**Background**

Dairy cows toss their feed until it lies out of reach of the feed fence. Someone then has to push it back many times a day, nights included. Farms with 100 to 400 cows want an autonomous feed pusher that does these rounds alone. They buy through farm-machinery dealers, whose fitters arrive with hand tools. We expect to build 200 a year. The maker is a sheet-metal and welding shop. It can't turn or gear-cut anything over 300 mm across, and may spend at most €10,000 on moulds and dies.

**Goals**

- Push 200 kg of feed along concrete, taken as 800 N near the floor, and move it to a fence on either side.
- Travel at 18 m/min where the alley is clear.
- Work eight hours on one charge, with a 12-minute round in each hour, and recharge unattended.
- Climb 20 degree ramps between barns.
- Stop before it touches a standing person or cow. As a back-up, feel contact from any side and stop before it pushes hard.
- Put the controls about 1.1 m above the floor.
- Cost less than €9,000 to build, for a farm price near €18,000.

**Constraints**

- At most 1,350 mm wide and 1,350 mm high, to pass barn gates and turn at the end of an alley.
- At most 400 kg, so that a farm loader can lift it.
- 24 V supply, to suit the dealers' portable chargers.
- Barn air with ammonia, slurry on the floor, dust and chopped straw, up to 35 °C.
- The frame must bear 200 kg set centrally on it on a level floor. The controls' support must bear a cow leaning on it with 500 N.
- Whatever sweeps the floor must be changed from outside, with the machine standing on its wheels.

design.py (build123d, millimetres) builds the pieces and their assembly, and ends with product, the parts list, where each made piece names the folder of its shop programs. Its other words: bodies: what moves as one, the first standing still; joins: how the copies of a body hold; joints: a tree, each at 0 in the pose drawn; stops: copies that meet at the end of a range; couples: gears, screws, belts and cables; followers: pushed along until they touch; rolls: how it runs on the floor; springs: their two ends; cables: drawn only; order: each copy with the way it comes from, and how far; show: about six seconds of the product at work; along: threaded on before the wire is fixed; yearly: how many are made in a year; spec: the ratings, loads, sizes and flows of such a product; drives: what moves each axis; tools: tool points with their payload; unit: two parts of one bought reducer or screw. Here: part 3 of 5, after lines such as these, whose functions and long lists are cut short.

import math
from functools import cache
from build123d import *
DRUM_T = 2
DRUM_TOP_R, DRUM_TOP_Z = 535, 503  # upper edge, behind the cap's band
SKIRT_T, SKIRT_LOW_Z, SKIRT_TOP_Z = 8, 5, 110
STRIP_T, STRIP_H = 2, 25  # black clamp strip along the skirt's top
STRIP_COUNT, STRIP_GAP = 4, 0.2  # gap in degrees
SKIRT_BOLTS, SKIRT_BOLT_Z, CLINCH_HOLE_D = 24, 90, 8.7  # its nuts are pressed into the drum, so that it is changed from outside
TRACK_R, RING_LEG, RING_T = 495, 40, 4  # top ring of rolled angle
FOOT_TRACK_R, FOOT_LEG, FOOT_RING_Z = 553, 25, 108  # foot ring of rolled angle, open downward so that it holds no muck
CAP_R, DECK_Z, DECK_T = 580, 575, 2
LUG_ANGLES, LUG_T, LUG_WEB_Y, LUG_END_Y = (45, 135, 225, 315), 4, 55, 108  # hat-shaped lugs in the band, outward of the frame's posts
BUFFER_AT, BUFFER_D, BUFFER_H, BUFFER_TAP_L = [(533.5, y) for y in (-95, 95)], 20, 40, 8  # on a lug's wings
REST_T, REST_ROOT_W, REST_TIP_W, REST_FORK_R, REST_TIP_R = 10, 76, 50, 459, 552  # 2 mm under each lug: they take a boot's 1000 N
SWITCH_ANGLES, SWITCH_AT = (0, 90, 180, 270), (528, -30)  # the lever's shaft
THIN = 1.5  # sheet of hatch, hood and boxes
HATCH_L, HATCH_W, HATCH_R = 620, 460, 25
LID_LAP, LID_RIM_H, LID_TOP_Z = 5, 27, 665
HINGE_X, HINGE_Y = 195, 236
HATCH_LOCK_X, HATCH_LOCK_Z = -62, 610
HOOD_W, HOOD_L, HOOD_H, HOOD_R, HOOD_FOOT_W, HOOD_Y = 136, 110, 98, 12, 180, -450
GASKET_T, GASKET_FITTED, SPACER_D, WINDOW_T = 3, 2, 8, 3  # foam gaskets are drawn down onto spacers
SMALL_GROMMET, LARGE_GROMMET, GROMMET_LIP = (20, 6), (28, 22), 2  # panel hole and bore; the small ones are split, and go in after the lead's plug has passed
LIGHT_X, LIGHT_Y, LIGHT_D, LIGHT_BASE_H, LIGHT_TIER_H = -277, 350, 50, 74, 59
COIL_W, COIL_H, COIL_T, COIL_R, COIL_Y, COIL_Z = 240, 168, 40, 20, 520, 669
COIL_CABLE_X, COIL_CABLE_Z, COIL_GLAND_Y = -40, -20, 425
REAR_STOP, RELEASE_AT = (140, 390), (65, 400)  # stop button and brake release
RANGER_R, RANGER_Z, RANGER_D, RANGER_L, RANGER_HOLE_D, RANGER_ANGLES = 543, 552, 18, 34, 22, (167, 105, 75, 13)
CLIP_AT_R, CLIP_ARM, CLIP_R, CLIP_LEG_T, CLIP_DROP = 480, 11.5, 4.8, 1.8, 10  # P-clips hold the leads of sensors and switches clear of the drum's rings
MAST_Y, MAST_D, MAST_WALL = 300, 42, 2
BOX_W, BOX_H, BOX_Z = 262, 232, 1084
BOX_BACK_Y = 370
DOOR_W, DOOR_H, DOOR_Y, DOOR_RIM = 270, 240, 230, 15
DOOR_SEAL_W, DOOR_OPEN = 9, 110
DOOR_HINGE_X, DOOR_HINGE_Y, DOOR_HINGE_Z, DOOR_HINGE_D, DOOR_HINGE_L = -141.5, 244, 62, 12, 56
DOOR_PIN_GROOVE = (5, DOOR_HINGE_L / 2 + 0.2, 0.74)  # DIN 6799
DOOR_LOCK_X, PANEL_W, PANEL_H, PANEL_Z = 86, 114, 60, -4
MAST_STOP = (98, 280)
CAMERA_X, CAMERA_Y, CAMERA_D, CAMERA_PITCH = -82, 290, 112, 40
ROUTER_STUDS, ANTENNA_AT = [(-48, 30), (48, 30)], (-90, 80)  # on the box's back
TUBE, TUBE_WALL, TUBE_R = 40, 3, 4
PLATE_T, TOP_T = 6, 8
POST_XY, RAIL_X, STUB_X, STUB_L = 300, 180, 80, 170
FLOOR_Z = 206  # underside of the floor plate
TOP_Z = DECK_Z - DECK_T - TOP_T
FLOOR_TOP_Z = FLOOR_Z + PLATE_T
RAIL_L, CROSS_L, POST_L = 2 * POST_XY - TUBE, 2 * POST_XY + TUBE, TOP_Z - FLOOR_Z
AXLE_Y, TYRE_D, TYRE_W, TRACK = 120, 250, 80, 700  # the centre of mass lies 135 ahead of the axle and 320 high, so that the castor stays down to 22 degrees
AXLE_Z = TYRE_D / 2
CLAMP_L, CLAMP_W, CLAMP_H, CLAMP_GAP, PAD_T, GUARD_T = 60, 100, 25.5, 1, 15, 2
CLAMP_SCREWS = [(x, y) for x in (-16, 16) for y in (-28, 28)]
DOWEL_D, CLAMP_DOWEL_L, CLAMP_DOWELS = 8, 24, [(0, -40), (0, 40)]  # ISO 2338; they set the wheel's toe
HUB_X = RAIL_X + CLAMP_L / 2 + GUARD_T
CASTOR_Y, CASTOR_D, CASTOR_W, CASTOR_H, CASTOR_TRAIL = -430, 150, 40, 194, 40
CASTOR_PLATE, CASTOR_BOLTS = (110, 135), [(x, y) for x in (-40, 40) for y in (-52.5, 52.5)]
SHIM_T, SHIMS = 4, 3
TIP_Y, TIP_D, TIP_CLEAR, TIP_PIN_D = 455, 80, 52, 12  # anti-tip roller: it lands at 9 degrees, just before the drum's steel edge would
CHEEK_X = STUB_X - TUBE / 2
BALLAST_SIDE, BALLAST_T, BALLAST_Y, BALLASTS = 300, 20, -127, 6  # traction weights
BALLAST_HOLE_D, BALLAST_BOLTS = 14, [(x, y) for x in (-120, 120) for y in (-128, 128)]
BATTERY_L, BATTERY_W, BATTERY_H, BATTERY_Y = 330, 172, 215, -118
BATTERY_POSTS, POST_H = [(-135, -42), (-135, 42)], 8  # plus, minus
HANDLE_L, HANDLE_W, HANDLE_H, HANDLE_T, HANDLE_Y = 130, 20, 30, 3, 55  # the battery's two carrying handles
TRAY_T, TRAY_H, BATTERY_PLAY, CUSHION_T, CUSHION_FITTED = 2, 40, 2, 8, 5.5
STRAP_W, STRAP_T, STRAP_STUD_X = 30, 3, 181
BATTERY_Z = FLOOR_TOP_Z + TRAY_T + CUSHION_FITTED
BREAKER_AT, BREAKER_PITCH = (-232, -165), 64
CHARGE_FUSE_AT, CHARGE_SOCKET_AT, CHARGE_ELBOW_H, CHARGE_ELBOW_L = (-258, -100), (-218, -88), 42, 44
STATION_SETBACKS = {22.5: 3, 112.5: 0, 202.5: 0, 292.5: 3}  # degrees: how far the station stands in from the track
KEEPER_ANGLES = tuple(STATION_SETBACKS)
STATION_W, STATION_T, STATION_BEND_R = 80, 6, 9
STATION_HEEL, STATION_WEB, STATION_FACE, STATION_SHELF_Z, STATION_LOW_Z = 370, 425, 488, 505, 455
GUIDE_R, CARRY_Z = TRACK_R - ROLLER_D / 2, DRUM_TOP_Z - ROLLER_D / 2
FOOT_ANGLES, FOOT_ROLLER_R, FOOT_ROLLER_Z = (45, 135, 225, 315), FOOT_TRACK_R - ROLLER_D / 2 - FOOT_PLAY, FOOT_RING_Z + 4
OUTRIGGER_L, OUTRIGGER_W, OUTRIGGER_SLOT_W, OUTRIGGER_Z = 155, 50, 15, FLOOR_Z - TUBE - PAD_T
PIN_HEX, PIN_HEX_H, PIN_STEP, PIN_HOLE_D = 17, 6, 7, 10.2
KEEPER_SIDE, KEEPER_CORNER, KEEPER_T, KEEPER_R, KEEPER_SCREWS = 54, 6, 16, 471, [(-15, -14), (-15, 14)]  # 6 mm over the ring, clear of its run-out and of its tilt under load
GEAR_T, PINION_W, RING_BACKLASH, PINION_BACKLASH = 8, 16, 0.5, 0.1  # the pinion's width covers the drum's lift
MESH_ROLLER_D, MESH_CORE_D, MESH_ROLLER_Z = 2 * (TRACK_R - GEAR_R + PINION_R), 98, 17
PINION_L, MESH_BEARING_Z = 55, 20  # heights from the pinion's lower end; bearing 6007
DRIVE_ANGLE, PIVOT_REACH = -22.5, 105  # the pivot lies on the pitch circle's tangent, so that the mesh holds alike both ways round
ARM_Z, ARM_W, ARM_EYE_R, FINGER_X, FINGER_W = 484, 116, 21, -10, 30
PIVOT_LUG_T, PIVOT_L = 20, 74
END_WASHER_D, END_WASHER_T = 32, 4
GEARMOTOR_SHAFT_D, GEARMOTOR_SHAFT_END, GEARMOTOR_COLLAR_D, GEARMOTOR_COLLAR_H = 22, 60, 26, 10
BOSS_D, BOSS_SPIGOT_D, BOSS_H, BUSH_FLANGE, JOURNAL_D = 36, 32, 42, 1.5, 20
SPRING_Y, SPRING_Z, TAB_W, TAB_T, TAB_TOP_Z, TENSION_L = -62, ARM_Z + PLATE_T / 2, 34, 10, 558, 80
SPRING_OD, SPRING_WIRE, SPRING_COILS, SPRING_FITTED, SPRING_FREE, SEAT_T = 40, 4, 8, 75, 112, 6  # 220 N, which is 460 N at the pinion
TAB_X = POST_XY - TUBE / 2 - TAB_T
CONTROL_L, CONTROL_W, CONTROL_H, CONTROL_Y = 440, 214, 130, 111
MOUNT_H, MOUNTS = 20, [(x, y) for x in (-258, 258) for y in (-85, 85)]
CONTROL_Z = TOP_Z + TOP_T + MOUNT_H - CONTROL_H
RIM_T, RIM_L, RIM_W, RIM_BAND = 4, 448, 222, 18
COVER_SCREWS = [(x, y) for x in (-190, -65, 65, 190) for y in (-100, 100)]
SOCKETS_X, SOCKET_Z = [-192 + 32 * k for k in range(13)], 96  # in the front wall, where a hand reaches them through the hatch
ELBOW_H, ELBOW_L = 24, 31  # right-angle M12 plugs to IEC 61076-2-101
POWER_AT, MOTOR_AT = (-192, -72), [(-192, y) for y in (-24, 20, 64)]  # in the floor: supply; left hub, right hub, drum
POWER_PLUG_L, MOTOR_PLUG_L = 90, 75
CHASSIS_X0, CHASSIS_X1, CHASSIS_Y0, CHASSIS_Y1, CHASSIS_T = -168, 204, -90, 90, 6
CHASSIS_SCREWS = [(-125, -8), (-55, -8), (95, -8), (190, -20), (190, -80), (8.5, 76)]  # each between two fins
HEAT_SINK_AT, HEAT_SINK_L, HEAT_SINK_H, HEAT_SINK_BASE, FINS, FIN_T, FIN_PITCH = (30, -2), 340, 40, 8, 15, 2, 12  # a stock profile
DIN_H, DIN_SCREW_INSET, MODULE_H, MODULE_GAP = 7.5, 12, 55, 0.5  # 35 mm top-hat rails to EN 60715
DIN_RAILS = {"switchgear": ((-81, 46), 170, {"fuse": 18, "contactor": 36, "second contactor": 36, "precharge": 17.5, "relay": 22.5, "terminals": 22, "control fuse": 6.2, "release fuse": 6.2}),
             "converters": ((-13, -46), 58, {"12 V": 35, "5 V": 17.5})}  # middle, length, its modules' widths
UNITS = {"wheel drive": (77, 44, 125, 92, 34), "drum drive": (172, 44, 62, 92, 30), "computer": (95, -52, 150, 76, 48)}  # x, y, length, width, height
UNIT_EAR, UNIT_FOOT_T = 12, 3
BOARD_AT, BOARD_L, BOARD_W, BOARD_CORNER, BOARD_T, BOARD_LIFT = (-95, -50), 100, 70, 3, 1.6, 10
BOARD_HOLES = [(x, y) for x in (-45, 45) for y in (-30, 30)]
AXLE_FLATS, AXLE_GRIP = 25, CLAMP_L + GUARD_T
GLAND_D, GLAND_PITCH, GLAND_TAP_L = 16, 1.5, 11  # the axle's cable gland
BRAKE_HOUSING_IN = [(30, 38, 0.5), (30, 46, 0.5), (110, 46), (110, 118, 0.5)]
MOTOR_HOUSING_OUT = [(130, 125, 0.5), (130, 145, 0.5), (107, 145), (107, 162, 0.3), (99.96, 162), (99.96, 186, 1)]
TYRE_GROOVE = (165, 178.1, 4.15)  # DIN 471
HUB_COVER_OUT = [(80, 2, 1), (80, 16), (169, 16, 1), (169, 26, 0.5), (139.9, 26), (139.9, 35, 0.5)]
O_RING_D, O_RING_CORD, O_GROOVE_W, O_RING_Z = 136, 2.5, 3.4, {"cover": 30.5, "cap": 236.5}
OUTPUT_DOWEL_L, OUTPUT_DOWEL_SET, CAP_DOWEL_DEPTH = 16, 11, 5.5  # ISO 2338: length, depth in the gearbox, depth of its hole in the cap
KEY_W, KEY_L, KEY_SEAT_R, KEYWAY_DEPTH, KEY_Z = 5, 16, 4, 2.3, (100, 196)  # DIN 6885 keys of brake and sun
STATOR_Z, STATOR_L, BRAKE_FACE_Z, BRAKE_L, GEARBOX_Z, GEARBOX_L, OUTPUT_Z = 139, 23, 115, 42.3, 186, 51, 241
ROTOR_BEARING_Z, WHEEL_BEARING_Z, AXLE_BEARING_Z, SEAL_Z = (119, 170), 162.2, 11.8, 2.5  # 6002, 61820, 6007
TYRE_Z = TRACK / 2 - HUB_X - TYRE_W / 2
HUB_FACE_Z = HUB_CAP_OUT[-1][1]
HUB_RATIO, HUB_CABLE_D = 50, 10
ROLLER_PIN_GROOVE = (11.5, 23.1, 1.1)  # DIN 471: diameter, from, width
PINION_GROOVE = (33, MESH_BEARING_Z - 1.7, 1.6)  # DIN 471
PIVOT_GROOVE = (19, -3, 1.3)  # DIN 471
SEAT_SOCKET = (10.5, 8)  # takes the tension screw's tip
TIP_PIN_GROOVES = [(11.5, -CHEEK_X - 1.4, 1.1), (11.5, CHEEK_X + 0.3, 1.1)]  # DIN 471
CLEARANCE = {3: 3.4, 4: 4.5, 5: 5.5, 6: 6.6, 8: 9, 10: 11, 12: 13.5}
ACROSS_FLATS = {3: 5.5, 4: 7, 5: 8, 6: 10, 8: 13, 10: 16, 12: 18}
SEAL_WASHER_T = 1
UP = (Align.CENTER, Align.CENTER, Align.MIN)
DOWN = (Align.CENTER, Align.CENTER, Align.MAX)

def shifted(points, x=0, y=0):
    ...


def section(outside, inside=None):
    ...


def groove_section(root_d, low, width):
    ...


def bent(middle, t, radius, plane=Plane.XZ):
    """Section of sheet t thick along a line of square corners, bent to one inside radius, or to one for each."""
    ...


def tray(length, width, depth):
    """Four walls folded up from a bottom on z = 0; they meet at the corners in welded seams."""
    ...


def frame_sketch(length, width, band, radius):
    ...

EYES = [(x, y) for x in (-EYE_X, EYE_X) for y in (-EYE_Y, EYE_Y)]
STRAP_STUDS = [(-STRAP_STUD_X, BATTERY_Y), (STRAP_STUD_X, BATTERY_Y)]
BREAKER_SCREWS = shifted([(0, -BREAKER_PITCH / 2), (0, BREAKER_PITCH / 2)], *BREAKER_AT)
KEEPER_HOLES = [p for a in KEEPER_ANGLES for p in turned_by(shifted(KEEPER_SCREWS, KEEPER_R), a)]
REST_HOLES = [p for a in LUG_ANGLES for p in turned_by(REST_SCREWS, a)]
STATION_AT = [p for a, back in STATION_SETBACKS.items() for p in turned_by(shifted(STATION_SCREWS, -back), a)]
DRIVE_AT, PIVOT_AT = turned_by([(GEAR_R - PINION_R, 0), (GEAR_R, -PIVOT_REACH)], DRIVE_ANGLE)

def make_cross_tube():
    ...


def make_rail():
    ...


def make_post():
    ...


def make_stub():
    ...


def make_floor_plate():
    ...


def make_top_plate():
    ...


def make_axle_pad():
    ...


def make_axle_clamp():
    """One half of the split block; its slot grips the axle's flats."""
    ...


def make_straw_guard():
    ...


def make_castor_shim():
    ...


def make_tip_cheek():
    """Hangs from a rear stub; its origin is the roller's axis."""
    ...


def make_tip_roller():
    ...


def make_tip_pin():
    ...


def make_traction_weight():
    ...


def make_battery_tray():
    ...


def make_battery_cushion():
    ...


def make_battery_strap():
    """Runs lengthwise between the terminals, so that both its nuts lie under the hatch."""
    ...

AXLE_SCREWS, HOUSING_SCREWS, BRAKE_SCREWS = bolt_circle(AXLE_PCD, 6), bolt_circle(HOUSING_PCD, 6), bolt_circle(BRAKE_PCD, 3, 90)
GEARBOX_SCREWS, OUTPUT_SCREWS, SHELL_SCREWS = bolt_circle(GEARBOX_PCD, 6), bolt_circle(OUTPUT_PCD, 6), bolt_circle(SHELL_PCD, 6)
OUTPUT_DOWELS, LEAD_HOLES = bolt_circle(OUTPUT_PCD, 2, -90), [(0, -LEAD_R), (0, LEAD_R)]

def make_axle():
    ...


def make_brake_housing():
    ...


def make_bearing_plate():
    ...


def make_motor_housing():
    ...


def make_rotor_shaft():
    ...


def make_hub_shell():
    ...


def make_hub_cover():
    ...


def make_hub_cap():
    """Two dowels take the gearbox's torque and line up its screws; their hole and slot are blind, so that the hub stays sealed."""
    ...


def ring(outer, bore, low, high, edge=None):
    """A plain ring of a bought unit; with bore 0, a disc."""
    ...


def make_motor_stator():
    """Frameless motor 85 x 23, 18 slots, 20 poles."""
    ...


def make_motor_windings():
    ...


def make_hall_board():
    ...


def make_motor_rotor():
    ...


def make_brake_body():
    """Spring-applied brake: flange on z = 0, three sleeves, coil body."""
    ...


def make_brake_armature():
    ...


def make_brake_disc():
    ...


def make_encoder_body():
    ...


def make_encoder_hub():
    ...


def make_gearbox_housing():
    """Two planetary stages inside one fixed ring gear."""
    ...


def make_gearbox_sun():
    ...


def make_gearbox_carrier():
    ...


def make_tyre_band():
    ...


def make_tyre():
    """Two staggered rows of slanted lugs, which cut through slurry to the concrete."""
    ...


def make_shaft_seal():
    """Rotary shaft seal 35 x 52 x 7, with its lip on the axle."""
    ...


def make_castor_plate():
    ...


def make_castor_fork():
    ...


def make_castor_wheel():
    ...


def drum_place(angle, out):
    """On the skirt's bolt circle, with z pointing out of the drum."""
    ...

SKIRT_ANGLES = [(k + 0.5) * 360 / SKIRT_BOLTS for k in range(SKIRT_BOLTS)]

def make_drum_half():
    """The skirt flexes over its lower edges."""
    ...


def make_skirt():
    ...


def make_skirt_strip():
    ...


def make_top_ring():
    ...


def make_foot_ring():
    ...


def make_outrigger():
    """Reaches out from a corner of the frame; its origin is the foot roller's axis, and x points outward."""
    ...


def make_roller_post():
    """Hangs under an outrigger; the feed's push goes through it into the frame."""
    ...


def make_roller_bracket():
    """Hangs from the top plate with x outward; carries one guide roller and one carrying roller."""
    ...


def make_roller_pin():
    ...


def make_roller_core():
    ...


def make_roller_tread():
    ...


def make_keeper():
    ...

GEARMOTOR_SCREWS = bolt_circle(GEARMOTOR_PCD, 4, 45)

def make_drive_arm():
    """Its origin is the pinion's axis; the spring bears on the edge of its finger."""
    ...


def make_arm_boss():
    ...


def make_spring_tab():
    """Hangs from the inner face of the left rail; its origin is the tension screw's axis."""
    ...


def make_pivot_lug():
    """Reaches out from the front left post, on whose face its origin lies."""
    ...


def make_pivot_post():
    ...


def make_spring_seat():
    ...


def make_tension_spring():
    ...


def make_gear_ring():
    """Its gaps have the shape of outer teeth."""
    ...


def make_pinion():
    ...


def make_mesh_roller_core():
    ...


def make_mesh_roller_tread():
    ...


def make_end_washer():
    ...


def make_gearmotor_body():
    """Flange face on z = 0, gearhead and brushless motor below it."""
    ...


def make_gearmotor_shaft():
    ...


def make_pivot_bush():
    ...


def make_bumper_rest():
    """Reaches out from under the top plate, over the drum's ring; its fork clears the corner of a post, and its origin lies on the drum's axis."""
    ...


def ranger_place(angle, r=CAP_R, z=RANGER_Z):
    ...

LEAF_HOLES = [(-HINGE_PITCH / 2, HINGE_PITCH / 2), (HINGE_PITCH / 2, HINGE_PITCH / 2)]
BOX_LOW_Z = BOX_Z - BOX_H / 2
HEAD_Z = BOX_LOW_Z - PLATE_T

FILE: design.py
def make_door_hinge_base():
    """Weld-on hinge about z: the lower barrel with its pin, on a tab that reaches the box. A clip on the pin keeps the door on."""
    half, r = DOOR_HINGE_L / 2, DOOR_HINGE_D / 2
    with BuildPart() as base:
        revolve(section([(DOOR_HINGE_D, -half, 2), (DOOR_HINGE_D, 0), (7, 0), (7, half + 3, 0.8)]), Axis.Z)
        revolve(groove_section(*DOOR_PIN_GROOVE), Axis.Z, mode=Mode.SUBTRACT)
        with Locations((0, 3, 2 - half)):
            Box(-BOX_W / 2 - DOOR_HINGE_X, 4, half - 2, align=Align.MIN)
        with Locations(Location((0, 0, -6), (0, 0, -DOOR_OPEN))):  # stop, which the wing meets
            Box(4, r + 5, 5.8, align=(Align.MAX, Align.MAX, Align.MIN))
            with Locations((0, -r - 0.5, 0)):
                Box(4, 4.5, 16, align=(Align.MAX, Align.MAX, Align.MIN))
    return base.part


def make_door_hinge_wing():
    half = DOOR_HINGE_L / 2
    with BuildPart() as wing:
        revolve(section([(DOOR_HINGE_D, 0), (DOOR_HINGE_D, half, 0.5)]), Axis.Z)
        with Locations((0, -12, 0)):
            Box(-DOOR_W / 2 - DOOR_HINGE_X, 12, half - 2, align=Align.MIN)
        Hole(7.1 / 2)
    return wing.part


def make_display():
    with BuildPart() as display:
        with BuildSketch():
            RectangleRounded(PANEL_W, PANEL_H, 3)
        extrude(amount=2.5)
        with BuildSketch():
            RectangleRounded(PANEL_W - 11, PANEL_H - 11, 2)
        extrude(amount=-24)
        with Locations((-22, 3, 2.5)):
            Box(54, 36, 1, mode=Mode.SUBTRACT)  # screen
        with Locations((30, 3, 2.5)), GridLocations(18, 18, 2, 2):
            Cylinder(6, 1, mode=Mode.SUBTRACT)  # keys
    return display.part


def make_router():
    with BuildPart() as router:
        Box(112, 24, 2, align=UP)
        Box(82, 74, 26, align=UP)
        with Locations(*[(x, 0) for x, _ in ROUTER_STUDS]):
            Hole(CLEARANCE[5] / 2)
    return router.part


def make_antenna():
    with BuildPart() as antenna:
        revolve(section([(12, -12), (12, 0), (48, 0), (46, 15, 4)]), Axis.Z)
    return antenna.part


def make_camera_body():
    """Hangs under z = 0 by its stem."""
    with BuildPart() as body:
        with BuildSketch(Plane.XZ) as half:
            Polygon((0, 0), (0, -108), (CAMERA_D / 2, -108), (CAMERA_D / 2 - 2, -58), (18, -54), (18, -16), (26, -14), (26, 0), align=None)
            fillet(half.vertices().sort_by_distance((CAMERA_D / 2, -58))[0], 24)
        revolve(axis=Axis.Z)
        with Locations((0, -CAMERA_PITCH / 2), (0, CAMERA_PITCH / 2)):
            Cylinder(3, 11, align=DOWN, mode=Mode.SUBTRACT)
    return body.part


def make_camera_window():
    with BuildPart() as window:
        revolve(section([(CAMERA_D - 8, -143), (CAMERA_D - 1, -108)]), Axis.Z)
    return window.part


def make_camera_dome():
    with BuildPart() as dome:
        with BuildSketch(Plane.XZ) as half:
            Polygon((0, -143), (0, -170), (CAMERA_D / 2 - 6, -170), (CAMERA_D / 2 - 2, -143), align=None)
            fillet(half.vertices().sort_by_distance((CAMERA_D / 2, -170))[0], 18)
        revolve(axis=Axis.Z)
    return dome.part


# ================================================================ battery and control box
def make_battery():
    with BuildPart() as battery:
        Box(BATTERY_L, BATTERY_W, BATTERY_H, align=UP)
        fillet(battery.edges(), 4)
        side = [(HANDLE_L / 2, BATTERY_H - 2), (HANDLE_L / 2 - 12, BATTERY_H + HANDLE_H)]
        for y in (-HANDLE_Y, HANDLE_Y):
            extrude(bent(side + [(-x, z) for x, z in side[::-1]], HANDLE_T, 10, Plane.XZ.offset(y)), HANDLE_W / 2, both=True)
        with Locations(*[(x, y, BATTERY_H) for x, y in BATTERY_POSTS]):
            Cylinder(10, POST_H, align=UP)
        with Locations(*[(x, y, BATTERY_H + POST_H) for x, y in BATTERY_POSTS]):
            Cylinder(4, 14, align=DOWN, mode=Mode.SUBTRACT)
    return battery.part


def make_cable_lug():
    with BuildPart() as lug:
        Cylinder(8, 1.5, align=UP)
        Box(16, 8, 1.5, align=(Align.MAX, Align.CENTER, Align.MIN))
        with Locations(Plane((-14, 0, 4.5), z_dir=(-1, 0, 0))):
            Cylinder(4.5, 16, align=UP)
        Hole(8.4 / 2)
    return lug.part


def make_terminal_boot():
    """Grips the post, and covers screw and lug against a dropped tool."""
    with BuildPart() as boot:
        for wall, mode in ((2, Mode.ADD), (0, Mode.SUBTRACT)):
            Cylinder(10 + wall, 19 + wall, align=UP, mode=mode)
            Box(30, 10 + 2 * wall, 19 + wall, align=(Align.MAX, Align.CENTER, Align.MIN), mode=mode)
    return boot.part


def make_main_breaker():
    with BuildPart() as breaker:
        with BuildSketch():
            RectangleRounded(56, BREAKER_PITCH + 16, 8)
        extrude(amount=6)
        add(ring(48, 0, -45, 18, 2))
        with Locations((0, 0, 18)):
            Box(42, 10, 16, align=UP)
        with Locations((0, -BREAKER_PITCH / 2), (0, BREAKER_PITCH / 2)):
            Hole(CLEARANCE[6] / 2)
    return breaker.part


def make_charge_fuse():
    """Panel fuse holder; the panel's face is z = 0."""
    with BuildPart() as holder:
        revolve(section([(18, -50, 1), (18, -14), (22, -14), (22, 0), (28, 0), (28, 6, 1), (22, 6), (22, 24, 1.5)]), Axis.Z)
    return holder.part


def make_control_box():
    with BuildPart() as box:
        add(tray(CONTROL_L, CONTROL_W, CONTROL_H))
        for points, d in (([POWER_AT], 32.2), (MOTOR_AT, 25.2), (CHASSIS_SCREWS, CLEARANCE[5])):
            with Locations(*points):
                Hole(d / 2, 2 * THIN)
        with Locations(Plane.XZ.offset(CONTROL_W / 2)), Locations(*[(x, SOCKET_Z) for x in SOCKETS_X]):
            Hole(16.2 / 2, 2 * THIN)
    return box.part


def make_control_rim():
    with BuildPart() as rim:
        with BuildSketch():
            add(frame_sketch(RIM_L, RIM_W, RIM_BAND, 6))
            for x, y in MOUNTS:
                with Locations((x - math.copysign(14, x), y)):
                    RectangleRounded(60, 36, 8)
        extrude(amount=RIM_T)
        for points, d in ((MOUNTS, CLEARANCE[6]), (COVER_SCREWS, 4)):
            with Locations(*points):
                Hole(d / 2)
    return rim.part


def make_control_gasket():
    with BuildPart() as gasket:
        extrude(frame_sketch(RIM_L, RIM_W, RIM_BAND, 6), GASKET_T)
        with Locations(*COVER_SCREWS):
            Hole(SPACER_D / 2 + 0.1)
    return gasket.part


def make_control_cover():
    with BuildPart() as cover:
        with BuildSketch():
            RectangleRounded(RIM_L, RIM_W, 6)
        extrude(amount=THIN)
        with Locations(*COVER_SCREWS):
            Hole(CLEARANCE[4] / 2)
    return cover.part


def unit_holes(name):
    length, width = UNITS[name][2:4]
    return [(s * (length - UNIT_EAR) / 2, s * (width / 2 - 14)) for s in (-1, 1)]


UNIT_SCREWS = [p for name, unit in UNITS.items() for p in shifted(unit_holes(name), *unit[:2])]
DIN_SCREWS = [(x + s * (length / 2 - DIN_SCREW_INSET), y) for (x, y), length, _ in DIN_RAILS.values() for s in (-1, 1)]
HEAT_SINK_SCREWS = shifted(CHASSIS_SCREWS, -HEAT_SINK_AT[0], -HEAT_SINK_AT[1])
BOARD_SCREWS = shifted(BOARD_HOLES, *BOARD_AT)


def make_mounting_plate():
    with BuildPart() as plate:
        with BuildSketch():
            with Locations(((CHASSIS_X0 + CHASSIS_X1) / 2, (CHASSIS_Y0 + CHASSIS_Y1) / 2)):
                RectangleRounded(CHASSIS_X1 - CHASSIS_X0, CHASSIS_Y1 - CHASSIS_Y0, 6)
        extrude(amount=CHASSIS_T)
        for points, d in ((CHASSIS_SCREWS, CLEARANCE[5]), (UNIT_SCREWS + DIN_SCREWS, 4), (BOARD_SCREWS, 3)):
            with Locations(*points):
                Hole(d / 2)
    return plate.part


def heat_sink_outline():
    """Corners (y, z) of the profile: its back lies on z = 0, and its fins hang down."""
    middles = [(k - (FINS - 1) / 2) * FIN_PITCH for k in range(FINS)]
    comb = [(y + s * FIN_T / 2, -depth) for y in middles for s, depth in ((-1, HEAT_SINK_BASE), (-1, HEAT_SINK_H), (1, HEAT_SINK_H), (1, HEAT_SINK_BASE))]
    return [(comb[0][0], 0), *comb[1:-1], (comb[-1][0], 0)]


def make_heat_sink():
    with BuildPart() as sink:
        with BuildSketch(Plane.YZ):
            Polygon(*heat_sink_outline(), align=None)
        extrude(amount=HEAT_SINK_L / 2, both=True)
        with Locations(*HEAT_SINK_SCREWS):
            Hole(5 / 2)
    return sink.part


def flanged_unit(name):
    """A finned electronics case on a foot with two ears."""
    length, width, height = UNITS[name][2:]
    with BuildPart() as unit:
        Box(length, width, UNIT_FOOT_T, align=UP)
        Box(length - 2 * UNIT_EAR, width, height, align=UP)
        with Locations((0, 0, height)), GridLocations(8, 0, int(length - 2 * UNIT_EAR) // 8 - 1, 1):
            Box(4, width - 36, 6, align=DOWN, mode=Mode.SUBTRACT)
        with Locations(*unit_holes(name)):
            Hole(CLEARANCE[4] / 2)
    return unit.part


def din_rail(name):
    length = DIN_RAILS[name][1]
    with BuildPart() as rail:
        with BuildSketch(Plane.YZ):
            side = [(13.5, 0), (13.5, DIN_H - 1), (17.5, DIN_H - 1), (17.5, DIN_H), (12.5, DIN_H), (12.5, 1)]
            Polygon(*side, *[(-y, z) for y, z in side[::-1]], align=None)
        extrude(amount=length / 2, both=True)
        with GridLocations(length - 2 * DIN_SCREW_INSET, 0, 2, 1):
            Hole(CLEARANCE[4] / 2)
    return rail.part


def module_row(middle, length, widths):
    """Each module's x, y and width, side by side from the rail's end."""
    row, edge = {}, middle[0] - length / 2 + MODULE_GAP
    for name, width in widths.items():
        row[name] = (edge + MODULE_GAP + width / 2, middle[1], width)
        edge += MODULE_GAP + width
    return row


MODULES = {name: place for rail in DIN_RAILS.values() for name, place in module_row(*rail).items()}


def din_module(name):
    """Clips over the rail's flanges; terminal shelves at both ends."""
    side = [(17.55, 0), (17.55, -1.05), (16.9, -1.05), (17.9, -4), (20, -4), (20, 0), (45, 0), (45, MODULE_H - 12), (24, MODULE_H - 12), (24, MODULE_H)]
    with BuildPart() as module:
        with BuildSketch(Plane.YZ):
            Polygon(*side, *[(-y, z) for y, z in side[::-1]], align=None)
        extrude(amount=MODULES[name][2] / 2, both=True)
    return module.part


def make_io_board():
    with BuildPart() as board:
        with BuildSketch():
            RectangleRounded(BOARD_L, BOARD_W, BOARD_CORNER)
        extrude(amount=BOARD_T)
        with Locations(*BOARD_HOLES):
            Hole(3.2 / 2)
    return board.part


def make_board_spacer():
    return ring(6, 3.2, 0, BOARD_LIFT)


def make_panel_socket():
    """M12 socket with an M16 thread; the panel's outer face is z = 0."""
    with BuildPart() as socket:
        revolve(section([(16, -10, 1), (16, 0), (12, 0), (12, 15, 0.5)]), Axis.Z)
        extrude(hexagon(19), 4)
    return socket.part


def make_cable_plug():
    """Right-angle plug; its lead leaves toward -y."""
    with BuildPart() as plug:
        revolve(section([(15, 5, 0.5), (15, 17), (14, 17), (14, ELBOW_H + 7, 2)], [(12, 5), (12, 15), (0, 15), (0, ELBOW_H + 7)]), Axis.Z)
        with Locations(Plane((0, 0, ELBOW_H), z_dir=(0, -1, 0))):
            Cylinder(11 / 2, ELBOW_L, align=UP)
    return plug.part


def make_motor_socket(tail=10):
    """M23 socket with an M25 thread; the panel's outer face is z = 0."""
    with BuildPart() as socket:
        revolve(section([(25, -tail, 1), (25, 0), (23, 0), (23, 20, 0.5)]), Axis.Z)
        extrude(hexagon(28), 5)
    return socket.part


def make_motor_plug():
    with BuildPart() as plug:
        revolve(section([(28, 8, 0.5), (28, 30), (25, 31), (25, 62), (18, MOTOR_PLUG_L)], [(23, 8), (23, 20), (0, 20), (0, MOTOR_PLUG_L)]), Axis.Z)
    return plug.part


def make_charge_socket():
    return make_motor_socket(tail=16)


def make_charge_plug():
    """Right-angle M23 plug; its lead leaves toward +y."""
    top = CHARGE_ELBOW_H + 12
    with BuildPart() as plug:
        revolve(section([(28, 8, 0.5), (28, 28), (25, 29), (25, top, 4)], [(23, 8), (23, 20), (0, 20), (0, top)]), Axis.Z)
        with Locations(Plane((0, 0, CHARGE_ELBOW_H), z_dir=(0, 1, 0))):
            Cylinder(20 / 2, CHARGE_ELBOW_L, align=UP)
    return plug.part


def make_power_socket():
    """Two-pole socket with an M32 thread; the panel's outer face is z = 0."""
    with BuildPart() as socket:
        revolve(section([(32, -10, 1), (32, 0), (30, 0), (30, 24, 0.5)]), Axis.Z)
        extrude(hexagon(36), 5)
    return socket.part


def make_power_plug():
    with BuildPart() as plug:
        revolve(section([(37, 8, 0.5), (37, 34), (32, 35), (32, 74), (24, POWER_PLUG_L)], [(30, 8), (30, 24), (0, 24), (0, POWER_PLUG_L)]), Axis.Z)
    return plug.part


def gland(bore):
    """M16 cable gland, drawn shut on its cable."""
    with BuildPart() as part:
        revolve(section([(GLAND_D, -8), (GLAND_D, 7), (21, 7), (21, 25, 3)], [(bore, -8), (bore, 25)]), Axis.Z)
        extrude(hexagon(19, bore), 3.5)
    return part.part


def make_rubber_mount():
    with BuildPart() as mount:
        revolve(section([(6, -18, 0.6), (6, 0), (25, 0), (25, MOUNT_H), (6, MOUNT_H), (6, MOUNT_H + 18, 0.6)]), Axis.Z)
    return mount.part


# ================================================================ standard parts
SOCKET_KEY = {3: 2.5, 4: 3, 5: 4, 6: 5, 8: 6, 10: 8}


def hexagon(flats, bore=0):
    with BuildSketch() as sketch:
        RegularPolygon(flats / 2, 6, major_radius=False)
        if bore:
            Circle(bore / 2, mode=Mode.SUBTRACT)
    return sketch.sketch


def socket_screw(d, length, head, top, key):
    with BuildPart() as screw:
        revolve(section([(d, -length, 0.12 * min(d, 5)), *head]), Axis.Z)
        extrude(Plane.XY.offset(top) * hexagon(key), -0.4 * d, mode=Mode.SUBTRACT)
    return screw.part


@cache
def cap_screw(d, length):
    head = {3: 5.5, 4: 7, 5: 8.5, 6: 10, 8: 13, 10: 16}[d]
    return socket_screw(d, length, [(d, 0), (head, 0), (head, d, d / 10)], d, SOCKET_KEY[d])


@cache
def button_screw(d, length):
    head, high = {3: 5.7, 4: 7.6, 5: 9.5, 6: 10.5, 8: 14}[d], 0.55 * d
    return socket_screw(d, length, [(d, 0), (head, 0), (head, 0.15 * high), (0.85 * head, 0.6 * high), (0.55 * head, high)], high, 0.6 * d)


@cache
def sunk_screw(length):
    return socket_screw(6, length, [(6, -3.72), (13.44, 0)], 0, 4)


@cache
def hex_bolt(d, length):
    with BuildPart() as bolt:
        revolve(section([(d, -length, 0.6), (d, 0)]), Axis.Z)
        extrude(hexagon(ACROSS_FLATS[d]), {8: 5.3, 10: 6.4, 12: 7.5}[d])
    return bolt.part


@cache
def plain_nut(d, flats, high):
    with BuildPart() as nut:
        extrude(hexagon(flats, d), high)
    return nut.part

@cache
def lock_nut(d):
    hexagon_h, high = {5: (4.7, 6.2), 6: (5.2, 7), 8: (6.8, 9.2), 10: (8.4, 11.4), 12: (10.8, 14.4)}[d]
    with BuildPart() as nut:
        extrude(hexagon(ACROSS_FLATS[d], d), hexagon_h)
        revolve(section([(0.94 * ACROSS_FLATS[d], hexagon_h), (0.8 * ACROSS_FLATS[d], high)], [(d, hexagon_h), (d, high)]), Axis.Z)
    return nut.part


def make_clinch_nut():
    with BuildPart() as nut:
        revolve(section([(CLINCH_HOLE_D, -0.9), (CLINCH_HOLE_D, 0), (11, 0), (11, 4)], [(6, -0.9), (6, 4)]), Axis.Z)
    return nut.part


@cache
def dowel(length):
    return ring(DOWEL_D, 0, 0, length, 0.8)


def make_hinge_clip():
    """DIN 6799, open toward +x."""
    with BuildPart() as clip:
        with BuildSketch():
            Circle(11 / 2)
            Circle(DOOR_PIN_GROOVE[0] / 2, mode=Mode.SUBTRACT)
            Rectangle(11, 4.1, align=(Align.MIN, Align.CENTER), mode=Mode.SUBTRACT)
        extrude(amount=0.7)
    return clip.part


@cache
def stud(d, length):
    with BuildPart() as part:
        revolve(section([(d, 0), (d, length, 0.6)]), Axis.Z)
    return part.part


@cache
def circlip(groove, t, wide):
    with BuildPart() as clip:
        with BuildSketch():
            Circle(groove / 2 + wide)
            Circle(groove / 2, mode=Mode.SUBTRACT)
            Rectangle(3.3, groove, align=(Align.CENTER, Align.MAX), mode=Mode.SUBTRACT)
        extrude(amount=t)
    return clip.part


@cache
def bearing_ring(bore, outside, width, which):
    split = bore + 0.32 * (outside - bore)
    return ring(split, bore, 0, width) if which == "inner" else ring(outside, split + 0.1, 0, width, 0.3)


@cache
def hub_bearing_ring(bore, outside, width, which):
    split, bead = bore + 0.32 * (outside - bore), width / 5
    with BuildPart() as part:
        add(bearing_ring(bore, outside, width, which))
        with Locations((0, 0, width / 2)):
            if which == "inner":
                Torus(split / 2, bead)
            else:
                Torus(split / 2, bead + 0.05, mode=Mode.SUBTRACT)
    return part.part


def make_key():
    with BuildPart() as key:
        with BuildSketch(Plane.XZ):
            SlotOverall(KEY_L, KEY_W, rotation=90)
        extrude(amount=-KEY_W)
    return key.part


def make_o_ring():
    with BuildPart() as o_ring:
        Torus((O_RING_D + O_RING_CORD) / 2, O_RING_CORD / 2)
    return o_ring.part


@cache
def sealing_washer(d):
    return ring(*{4: (7, 4.5), 6: (11, 6.7)}[d], 0, SEAL_WASHER_T)


def make_gasket_spacer():
    return ring(SPACER_D, 5.3, 0, GASKET_FITTED)


def make_clip_spacer():
    return ring(10, 5.3, 0, CLIP_DROP)


def make_cable_clip():
    """P-clip: its legs lie on z = 0, and the cable runs along x."""
    with BuildPart() as clip:
        with BuildSketch():
            with Locations((0, CLIP_ARM)):
                Circle(6)
            Rectangle(12, CLIP_ARM, align=(Align.CENTER, Align.MIN))
        extrude(amount=CLIP_LEG_T)
        with Locations((0, CLIP_ARM)):
            Hole(5.3 / 2)
        with Locations(Plane.YZ), Locations((0, CLIP_R)):
            Cylinder(CLIP_R, 14.4)
            Cylinder(2.5, 14.4, mode=Mode.SUBTRACT)
    return clip.part


def grommet(hole, bore, panel):
    with BuildPart() as part:
        lip = hole + 2 * GROMMET_LIP
        revolve(section([(lip, -1.5, 0.5), (lip, 0), (hole, 0), (hole, panel), (lip, panel), (lip, panel + 1.5, 0.5)], [(bore, -1.5), (bore, panel + 1.5)]), Axis.Z)
    return part.part


@cache
def washer(d):
    bore, outside, t = WASHERS[d]
    return ring(outside, bore, 0, t)


# ================================================================ places
WASHERS = {6: (6.4, 12, 1.6), 8: (8.4, 16, 1.6), 10: (10.5, 20, 2), 12: (13, 24, 2.5)}  # ISO 7089
X, Y, Z = (1, 0, 0), (0, 1, 0), (0, 0, 1)
NX, NY, NZ = (-1, 0, 0), (0, -1, 0), (0, 0, -1)
FLIP = Rot(0, 180, 0)


def at(points, z=0, turn=Location()):
    return [Pos(x, y, z) * turn for x, y in points]


def facing(origin, way):
    """A place whose z points the given level way, with y up."""
    return Plane(origin, Vector(Z).cross(Vector(way)), way).location


def within(frames, places):
    return [frame * place for frame in frames for place in places]


def up(frames, z, turn=Location()):
    return within(frames, [Pos(0, 0, z) * turn])


def placed(shape, places):
    return [place * shape for place in places]


SIDES = (1, -1)  # left, right
LOW_Z, HIGH_Z, TOP_FACE_Z = FLOOR_Z - TUBE / 2, TOP_Z - TUBE / 2, TOP_Z + TOP_T
RAILS = [Plane((s * x, 0, z), Z, Y).location for x, z in ((RAIL_X, LOW_Z), (POST_XY, HIGH_Z)) for s in SIDES] + [Plane((0, s * POST_XY, HIGH_Z), Z, X).location for s in SIDES]
PADS = [(s * RAIL_X, AXLE_Y) for s in SIDES]
CLAMPS = at(PADS, AXLE_Z + CLAMP_GAP / 2) + at(PADS, AXLE_Z - CLAMP_GAP / 2, FLIP)
HUBS = [facing((s * HUB_X, AXLE_Y, AXLE_Z), (s, 0, 0)) for s in SIDES]
CASTOR, CASTOR_AT = Pos(0, CASTOR_Y, CASTOR_H), shifted(CASTOR_BOLTS, 0, CASTOR_Y)
CASTOR_AXLE = (0, CASTOR_Y + CASTOR_TRAIL, CASTOR_D / 2)
TIP_AXLE = (0, TIP_Y, TIP_CLEAR + TIP_D / 2)
TIP = [facing(TIP_AXLE, X)]
BALLAST_AT, BALLAST_Z = shifted(BALLAST_BOLTS, 0, BALLAST_Y), FLOOR_Z - BALLASTS * BALLAST_T
POSTS_AT, LUG_Z = shifted(BATTERY_POSTS, 0, BATTERY_Y), BATTERY_Z + BATTERY_H + POST_H

STATIONS = [Rot(0, 0, a) * Pos(-back, 0, 0) for a, back in STATION_SETBACKS.items()]
TOP_ROLLERS = within(STATIONS, [Pos(GUIDE_R, 0, STATION_SHELF_Z), facing((STATION_FACE, 0, CARRY_Z), X)])  # guide, carrier, guide, ...
OUTRIGGERS = [Rot(0, 0, a) * Pos(FOOT_ROLLER_R, 0, OUTRIGGER_Z) for a in FOOT_ANGLES]
FOOT_ROLLERS = up(OUTRIGGERS, FOOT_ROLLER_Z - OUTRIGGER_Z, FLIP)
ROLLERS = TOP_ROLLERS + FOOT_ROLLERS
ROLLER_BEARINGS = within(ROLLERS, [Pos(0, 0, PIN_STEP), Pos(0, 0, PIN_STEP + 8)])
ARM, PIVOT = at([DRIVE_AT], ARM_Z), at([PIVOT_AT], ARM_Z + PLATE_T, FLIP)
PINION = up(ARM, GEARMOTOR_COLLAR_H, Rot(0, 0, DRIVE_ANGLE))
SPRING_ENDS = [(DRIVE_AT[0] + FINGER_X - SEAT_T - reach, SPRING_Y, SPRING_Z) for reach in (SPRING_FITTED, 0)]
SPRING = [facing(SPRING_ENDS[0], X)]
QUARTERS = [Rot(0, 0, (k + 0.5) * 360 / STRIP_COUNT) for k in range(STRIP_COUNT)]

CONTROL = [Pos(0, CONTROL_Y, CONTROL_Z)]
CHASSIS_TOP = THIN + CHASSIS_T
COVER_Z = CONTROL_H + RIM_T + GASKET_FITTED
SIGNAL_PLACES = within(CONTROL, [facing((x, -CONTROL_W / 2, SOCKET_Z), NY) for x in SOCKETS_X])
POWER_PLACE, MOTOR_PLACES = (within(CONTROL, at(points, 0, FLIP)) for points in ([POWER_AT], MOTOR_AT))
CHARGE_FUSE, CHARGE_SOCKET = at([CHARGE_FUSE_AT], TOP_FACE_Z), at([CHARGE_SOCKET_AT], TOP_FACE_Z)
COIL_GLAND = [Pos(COIL_CABLE_X, COIL_GLAND_Y, DECK_Z)]

WING_Z = TOP_FACE_Z - BUFFER_H - LUG_T
LUGS = [Rot(0, 0, a) for a in LUG_ANGLES]
SWITCHES = [Rot(0, 0, a) * Pos(*SWITCH_AT, TOP_FACE_Z) for a in SWITCH_ANGLES]
RANGERS = [ranger_place(a, RANGER_R) for a in RANGER_ANGLES]
CLIP_Z = TOP_FACE_Z - CLIP_DROP
HOOD_Z = DECK_Z + GASKET_FITTED
HOOD, SHELF = [Pos(0, HOOD_Y, HOOD_Z)], [Pos(0, HOOD_Y, DECK_Z)]
HOOD_FACE = [facing((0, HOOD_Y - HOOD_L / 2, HOOD_Z), NY)]
HINGES = at([(s * HINGE_X, HINGE_Y) for s in SIDES], LID_TOP_Z)
POST_HOLES = [(x + u, HINGE_Y + v) for x in (-HINGE_X, HINGE_X) for u, v in LEAF_HOLES]
LOCKS = [facing((HATCH_LOCK_X, -HATCH_W / 2, HATCH_LOCK_Z), NY), facing((DOOR_LOCK_X, DOOR_Y, BOX_Z), NY)]
LIGHT = [Pos(LIGHT_X, LIGHT_Y, DECK_Z)]
COIL = [facing((0, COIL_Y, COIL_Z), NY)]
STOPS = [Pos(*REAR_STOP, DECK_Z), Pos(*MAST_STOP, BOX_LOW_Z) * FLIP]
RELEASE = at([RELEASE_AT], DECK_Z)
MAST = [Pos(0, MAST_Y, 0)]
BOX, DOOR = [facing((0, BOX_BACK_Y, BOX_Z), NY)], [facing((0, DOOR_Y, BOX_Z), Y)]
DOOR_HINGES = [Pos(DOOR_HINGE_X, DOOR_HINGE_Y, BOX_Z + s * DOOR_HINGE_Z) for s in SIDES]
CAMERA = [Pos(CAMERA_X, CAMERA_Y, HEAD_Z)]


def module_place(name):
    return within(CONTROL, [Pos(*MODULES[name][:2], CHASSIS_TOP + DIN_H)])


def unit_place(name):
    return within(CONTROL, [Pos(*UNITS[name][:2], CHASSIS_TOP)])


if __name__ == "__main__":
    assembly = Compound(children=[
        *placed(make_floor_plate(), [Pos(0, 0, FLOOR_Z)]),  # Floor plate
        *placed(make_cross_tube(), [facing((0, s * POST_XY, LOW_Z), X) for s in SIDES]),  # Cross tube
        *placed(make_rail(), RAILS),  # Rail
        *placed(make_stub(), [facing((s * STUB_X, t * (CROSS_L + STUB_L) / 2, LOW_Z), Y) for t in SIDES for s in SIDES]),  # Stub
        *placed(make_post(), [Pos(s * POST_XY, t * POST_XY, FLOOR_Z + POST_L / 2) for t in SIDES for s in SIDES]),  # Post
        *placed(make_top_plate(), [Pos(0, 0, TOP_Z)]),  # Top plate
        *placed(make_axle_pad(), at(PADS, FLOOR_Z - TUBE - PAD_T)),  # Axle pad
        *placed(make_outrigger(), OUTRIGGERS),  # Outrigger
        *placed(make_tip_cheek(), up(TIP, CHEEK_X - PLATE_T) + up(TIP, -CHEEK_X)),  # Tip cheek
        *placed(make_battery_tray(), [Pos(0, BATTERY_Y, FLOOR_TOP_Z)]),  # Battery tray
        *placed(make_pivot_lug(), [Pos(POST_XY + TUBE / 2, -POST_XY, ARM_Z + PLATE_T - PIVOT_L - PIVOT_LUG_T)]),  # Pivot lug
        *placed(make_spring_tab(), [facing((TAB_X, SPRING_Y, SPRING_Z), X)]),  # Spring tab
        *placed(plain_nut(12, 18, 10.8), at(EYES, TOP_Z, FLIP)),  # Eye nut

        *placed(dowel(CLAMP_DOWEL_L), within(at(PADS, FLOOR_Z - TUBE - CLAMP_DOWEL_L), at(CLAMP_DOWELS))),  # Clamp dowel
        *placed(make_axle_clamp(), CLAMPS),  # Axle clamp
        *placed(cap_screw(10, 65), within(CLAMPS[2:], at(CLAMP_SCREWS, CLAMP_H))),  # Clamp screw
        *placed(make_straw_guard(), up(HUBS, -GUARD_T)),  # Straw guard
        *placed(make_axle(), HUBS),  # Axle
        *placed(make_brake_housing(), HUBS),  # Brake housing
        *placed(cap_screw(6, 16), within(HUBS, at(AXLE_SCREWS, BRAKE_HOUSING_IN[1][1]))),  # Axle screw
        *placed(make_bearing_plate(), HUBS),  # Bearing plate
        *placed(make_motor_housing(), HUBS),  # Motor housing
        *placed(cap_screw(5, 40), within(HUBS, at(HOUSING_SCREWS, MOTOR_HOUSING_OUT[1][1]))),  # Housing screw
        *placed(make_motor_stator(), up(HUBS, STATOR_Z)),  # Motor stator
        *placed(make_motor_windings(), up(HUBS, STATOR_Z)),  # Motor windings
        *placed(make_hall_board(), up(HUBS, STATOR_Z)),  # Hall board
        *placed(make_motor_rotor(), up(HUBS, STATOR_Z)),  # Motor rotor
        *placed(make_rotor_shaft(), HUBS),  # Rotor shaft
        *placed(make_key(), within(HUBS, [Pos(0, KEY_SEAT_R, z) for z in KEY_Z])),  # Shaft key
        *placed(bearing_ring(15, 32, 9, "inner"), within(HUBS, [Pos(0, 0, z) for z in ROTOR_BEARING_Z])),  # Rotor bearing inner ring
        *placed(bearing_ring(15, 32, 9, "outer"), within(HUBS, [Pos(0, 0, z) for z in ROTOR_BEARING_Z])),  # Rotor bearing outer ring
        *placed(make_brake_body(), up(HUBS, BRAKE_FACE_Z, FLIP)),  # Brake body
        *placed(make_brake_armature(), up(HUBS, BRAKE_FACE_Z, FLIP)),  # Brake armature
        *placed(make_brake_disc(), up(HUBS, BRAKE_FACE_Z, FLIP)),  # Brake disc
        *placed(make_encoder_body(), up(HUBS, BRAKE_FACE_Z - BRAKE_L, FLIP)),  # Encoder body
        *placed(make_encoder_hub(), up(HUBS, BRAKE_FACE_Z - BRAKE_L, FLIP)),  # Encoder hub
        *placed(cap_screw(4, 55), within(HUBS, at(BRAKE_SCREWS, BRAKE_FACE_Z - BRAKE_L - 1.5, FLIP))),  # Brake screw
        *placed(make_gearbox_housing(), up(HUBS, GEARBOX_Z)),  # Gearbox housing
        *placed(make_gearbox_sun(), up(HUBS, GEARBOX_Z)),  # Gearbox sun
        *placed(make_gearbox_carrier(), up(HUBS, GEARBOX_Z)),  # Gearbox carrier
        *placed(cap_screw(5, 55), within(HUBS, at(GEARBOX_SCREWS, GEARBOX_Z + GEARBOX_L - 4))),  # Gearbox screw
        *placed(dowel(OUTPUT_DOWEL_L), within(HUBS, at(OUTPUT_DOWELS, OUTPUT_Z - OUTPUT_DOWEL_SET))),  # Output dowel
        *placed(hub_bearing_ring(100, 125, 13, "inner"), up(HUBS, WHEEL_BEARING_Z)),  # Wheel bearing inner ring
        *placed(hub_bearing_ring(100, 125, 13, "outer"), up(HUBS, WHEEL_BEARING_Z)),  # Wheel bearing outer ring
        *placed(hub_bearing_ring(35, 62, 14, "inner"), up(HUBS, AXLE_BEARING_Z)),  # Axle bearing inner ring
        *placed(hub_bearing_ring(35, 62, 14, "outer"), up(HUBS, AXLE_BEARING_Z)),  # Axle bearing outer ring
        *placed(make_shaft_seal(), up(HUBS, SEAL_Z)),  # Shaft seal
        *placed(make_hub_shell(), HUBS),  # Hub shell
        *placed(make_hub_cover(), HUBS),  # Hub cover
        *placed(make_hub_cap(), HUBS),  # Hub cap
        *placed(make_o_ring(), within(HUBS, [Pos(0, 0, z) for z in O_RING_Z.values()])),  # Hub O-ring
        *placed(cap_screw(6, 20), within(HUBS, at(SHELL_SCREWS, HUB_COVER_OUT[1][1], FLIP))),  # Hub cover screw
        *placed(sealing_washer(6), within(HUBS, at(OUTPUT_SCREWS, HUB_FACE_Z))),  # Hub sealing washer
        *placed(cap_screw(6, 20), within(HUBS, at(SHELL_SCREWS, HUB_FACE_Z) + at(OUTPUT_SCREWS, HUB_FACE_Z + SEAL_WASHER_T))),  # Hub cap screw
        *placed(make_tyre_band(), up(HUBS, TYRE_Z)),  # Tyre band
        *placed(make_tyre(), up(HUBS, TYRE_Z)),  # Tyre
        *placed(circlip(TYRE_GROOVE[0], 4, 10), up(HUBS, TYRE_GROOVE[1] + 0.05)),  # Tyre circlip
        *placed(gland(HUB_CABLE_D), up(HUBS, -AXLE_GRIP, FLIP)),  # Axle gland

        *placed(make_castor_shim(), [CASTOR * Pos(0, 0, k * SHIM_T) for k in range(SHIMS)]),  # Castor shim
        *placed(make_castor_plate(), [CASTOR]),  # Castor plate
        *placed(make_castor_fork(), [CASTOR]),  # Castor fork
        *placed(make_castor_wheel(), [facing(CASTOR_AXLE, X)]),  # Castor wheel
        *placed(washer(10), at(CASTOR_AT, FLOOR_TOP_Z)),  # Castor washer
        *placed(hex_bolt(10, 40), at(CASTOR_AT, FLOOR_TOP_Z + WASHERS[10][2])),  # Castor bolt
        *placed(lock_nut(10), at(CASTOR_AT, CASTOR_H - 4, FLIP)),  # Castor nut
        *placed(make_tip_roller(), TIP),  # Tip roller
        *placed(make_tip_pin(), TIP),  # Tip pin
        *placed(circlip(11.5, 1, 2), within(TIP, [Pos(0, 0, low + 0.05) for _, low, _ in TIP_PIN_GROOVES])),  # Tip circlip
        *placed(make_traction_weight(), [Pos(0, BALLAST_Y, FLOOR_Z - (k + 1) * BALLAST_T) for k in range(BALLASTS)]),  # Traction weight
        *placed(washer(12), at(BALLAST_AT, FLOOR_TOP_Z) + at(BALLAST_AT, BALLAST_Z, FLIP)),  # Weight washer
        *placed(hex_bolt(12, 150), at(BALLAST_AT, FLOOR_TOP_Z + WASHERS[12][2])),  # Weight bolt
        *placed(lock_nut(12), at(BALLAST_AT, BALLAST_Z - WASHERS[12][2], FLIP)),  # Weight nut

        *placed(make_battery_cushion(), [Pos(0, BATTERY_Y, FLOOR_TOP_Z + TRAY_T)]),  # Battery cushion
        *placed(make_battery(), [Pos(0, BATTERY_Y, BATTERY_Z)]),  # Battery
        *placed(stud(6, 20), at(STRAP_STUDS, FLOOR_Z)),  # Strap stud
        *placed(make_battery_strap(), [Pos(0, BATTERY_Y, FLOOR_TOP_Z)]),  # Battery strap
        *placed(washer(6), at(STRAP_STUDS, FLOOR_TOP_Z + STRAP_T)),  # Strap washer
        *placed(lock_nut(6), at(STRAP_STUDS, FLOOR_TOP_Z + STRAP_T + WASHERS[6][2])),  # Strap nut
        *placed(make_cable_lug(), at(POSTS_AT, LUG_Z)),  # Cable lug
        *placed(cap_screw(8, 12), at(POSTS_AT, LUG_Z + 1.5)),  # Terminal screw
        *placed(make_terminal_boot(), at(POSTS_AT, LUG_Z - POST_H)),  # Terminal boot
        *placed(make_main_breaker(), at([BREAKER_AT], TOP_FACE_Z)),  # Main breaker
        *placed(button_screw(6, 16), at(BREAKER_SCREWS, TOP_FACE_Z + 6)),  # Breaker screw
        *placed(make_charge_fuse(), CHARGE_FUSE),  # Charge fuse
        *placed(make_charge_socket(), CHARGE_SOCKET),  # Charge socket
        *placed(make_charge_plug(), CHARGE_SOCKET),  # Charge plug

        *placed(make_roller_bracket(), STATIONS),  # Roller bracket
        *placed(washer(6), at(STATION_AT, TOP_Z - STATION_T, FLIP)),  # Bracket washer
        *placed(cap_screw(6, 14), at(STATION_AT, TOP_Z - STATION_T - WASHERS[6][2], FLIP)),  # Bracket screw
        *placed(make_roller_pin(), TOP_ROLLERS),  # Roller pin
        *placed(lock_nut(10), up(TOP_ROLLERS, -STATION_T, FLIP * Rot(0, 0, 30))),  # Roller nut
        *placed(make_roller_post(), FOOT_ROLLERS),  # Roller post
        *placed(washer(12), up(OUTRIGGERS, PAD_T)),  # Post washer
        *placed(hex_bolt(12, 35), up(OUTRIGGERS, PAD_T + WASHERS[12][2])),  # Post bolt
        *placed(bearing_ring(12, 28, 8, "inner"), ROLLER_BEARINGS),  # Roller bearing inner ring
        *placed(bearing_ring(12, 28, 8, "outer"), ROLLER_BEARINGS),  # Roller bearing outer ring
        *placed(make_roller_core(), up(ROLLERS, PIN_STEP)),  # Roller core
        *placed(make_roller_tread(), up(ROLLERS, PIN_STEP)),  # Roller tread
        *placed(circlip(11.5, 1, 2), up(ROLLERS, ROLLER_PIN_GROOVE[1] + 0.05)),  # Roller circlip
        *placed(make_keeper(), [Rot(0, 0, a) * Pos(KEEPER_R, 0, TOP_Z - KEEPER_T) for a in KEEPER_ANGLES]),  # Keeper
        *placed(sunk_screw(20), at(KEEPER_HOLES, TOP_FACE_Z)),  # Keeper screw
        *placed(make_bumper_rest(), up(LUGS, TOP_Z - REST_T)),  # Bumper rest
        *placed(sunk_screw(20), at(REST_HOLES, TOP_FACE_Z)),  # Rest screw
        *placed(make_drive_arm(), ARM),  # Drive arm
        *placed(make_arm_boss(), PIVOT),  # Arm boss
        *placed(make_pivot_post(), PIVOT),  # Pivot post
        *placed(washer(12), up(PIVOT, PIVOT_L + PIVOT_LUG_T)),  # Pivot washer
        *placed(hex_bolt(12, 40), up(PIVOT, PIVOT_L + PIVOT_LUG_T + WASHERS[12][2])),  # Pivot bolt
        *placed(make_spring_seat(), up(SPRING, -SEAT_T) + up(SPRING, SPRING_FITTED + SEAT_T, FLIP)),  # Spring seat
        *placed(make_pivot_bush(), PIVOT + up(PIVOT, BOSS_H, FLIP)),  # Pivot bush
        *placed(circlip(19, 1.2, 2.6), up(PIVOT, PIVOT_GROOVE[1] + 0.05)),  # Pivot circlip
        *placed(make_tension_spring(), SPRING),  # Tension spring
        *placed(hex_bolt(10, TENSION_L), up(SPRING, SEAT_SOCKET[1] - SEAT_T - TENSION_L, FLIP)),  # Tension screw
        *placed(plain_nut(10, 16, 8.4), [facing((TAB_X, SPRING_Y, SPRING_Z), NX)]),  # Tension nut
        *placed(make_gearmotor_body(), ARM),  # Drum gearmotor
        *placed(make_gearmotor_shaft(), up(ARM, 0, Rot(0, 0, DRIVE_ANGLE - 90))),  # Gearmotor shaft
        *placed(cap_screw(8, 20), within(ARM, at(GEARMOTOR_SCREWS, PLATE_T))),  # Gearmotor screw
        *placed(make_pinion(), PINION),  # Pinion
        *placed(hub_bearing_ring(35, 62, 14, "inner"), up(PINION, MESH_BEARING_Z)),  # Mesh bearing inner ring
        *placed(hub_bearing_ring(35, 62, 14, "outer"), up(PINION, MESH_BEARING_Z)),  # Mesh bearing outer ring
        *placed(circlip(PINION_GROOVE[0], 1.5, 3.9), up(PINION, PINION_GROOVE[1] + 0.05)),  # Pinion circlip
        *placed(make_mesh_roller_core(), up(PINION, MESH_ROLLER_Z)),  # Mesh roller core
        *placed(make_mesh_roller_tread(), up(PINION, MESH_ROLLER_Z)),  # Mesh roller tread
        *placed(make_end_washer(), up(PINION, PINION_L)),  # End washer
        *placed(cap_screw(6, 20), up(PINION, PINION_L + END_WASHER_T)),  # End screw

        *placed(make_drum_half(), [Rot(0, 0, 90), Rot(0, 0, 270)]),  # Drum half
        *placed(make_top_ring(), [Pos(0, 0, DRUM_TOP_Z)]),  # Top ring
        *placed(make_gear_ring(), [Pos(0, 0, DRUM_TOP_Z + RING_LEG - GEAR_T)]),  # Gear ring
        *placed(make_foot_ring(), [Pos(0, 0, FOOT_RING_Z) * FLIP]),  # Foot ring
        *placed(make_skirt(), QUARTERS),  # Skirt
        *placed(make_skirt_strip(), QUARTERS),  # Skirt strip
        *placed(button_screw(6, 20), [drum_place(a, SKIRT_T + STRIP_T) for a in SKIRT_ANGLES]),  # Skirt screw
        *placed(make_clinch_nut(), [drum_place(a, -DRUM_T) * FLIP for a in SKIRT_ANGLES]),  # Skirt nut

        *placed(make_rubber_mount(), at(shifted(MOUNTS, 0, CONTROL_Y), TOP_FACE_Z)),  # Rubber mount
        *placed(make_control_box(), CONTROL),  # Control box
        *placed(make_control_rim(), up(CONTROL, CONTROL_H)),  # Control rim
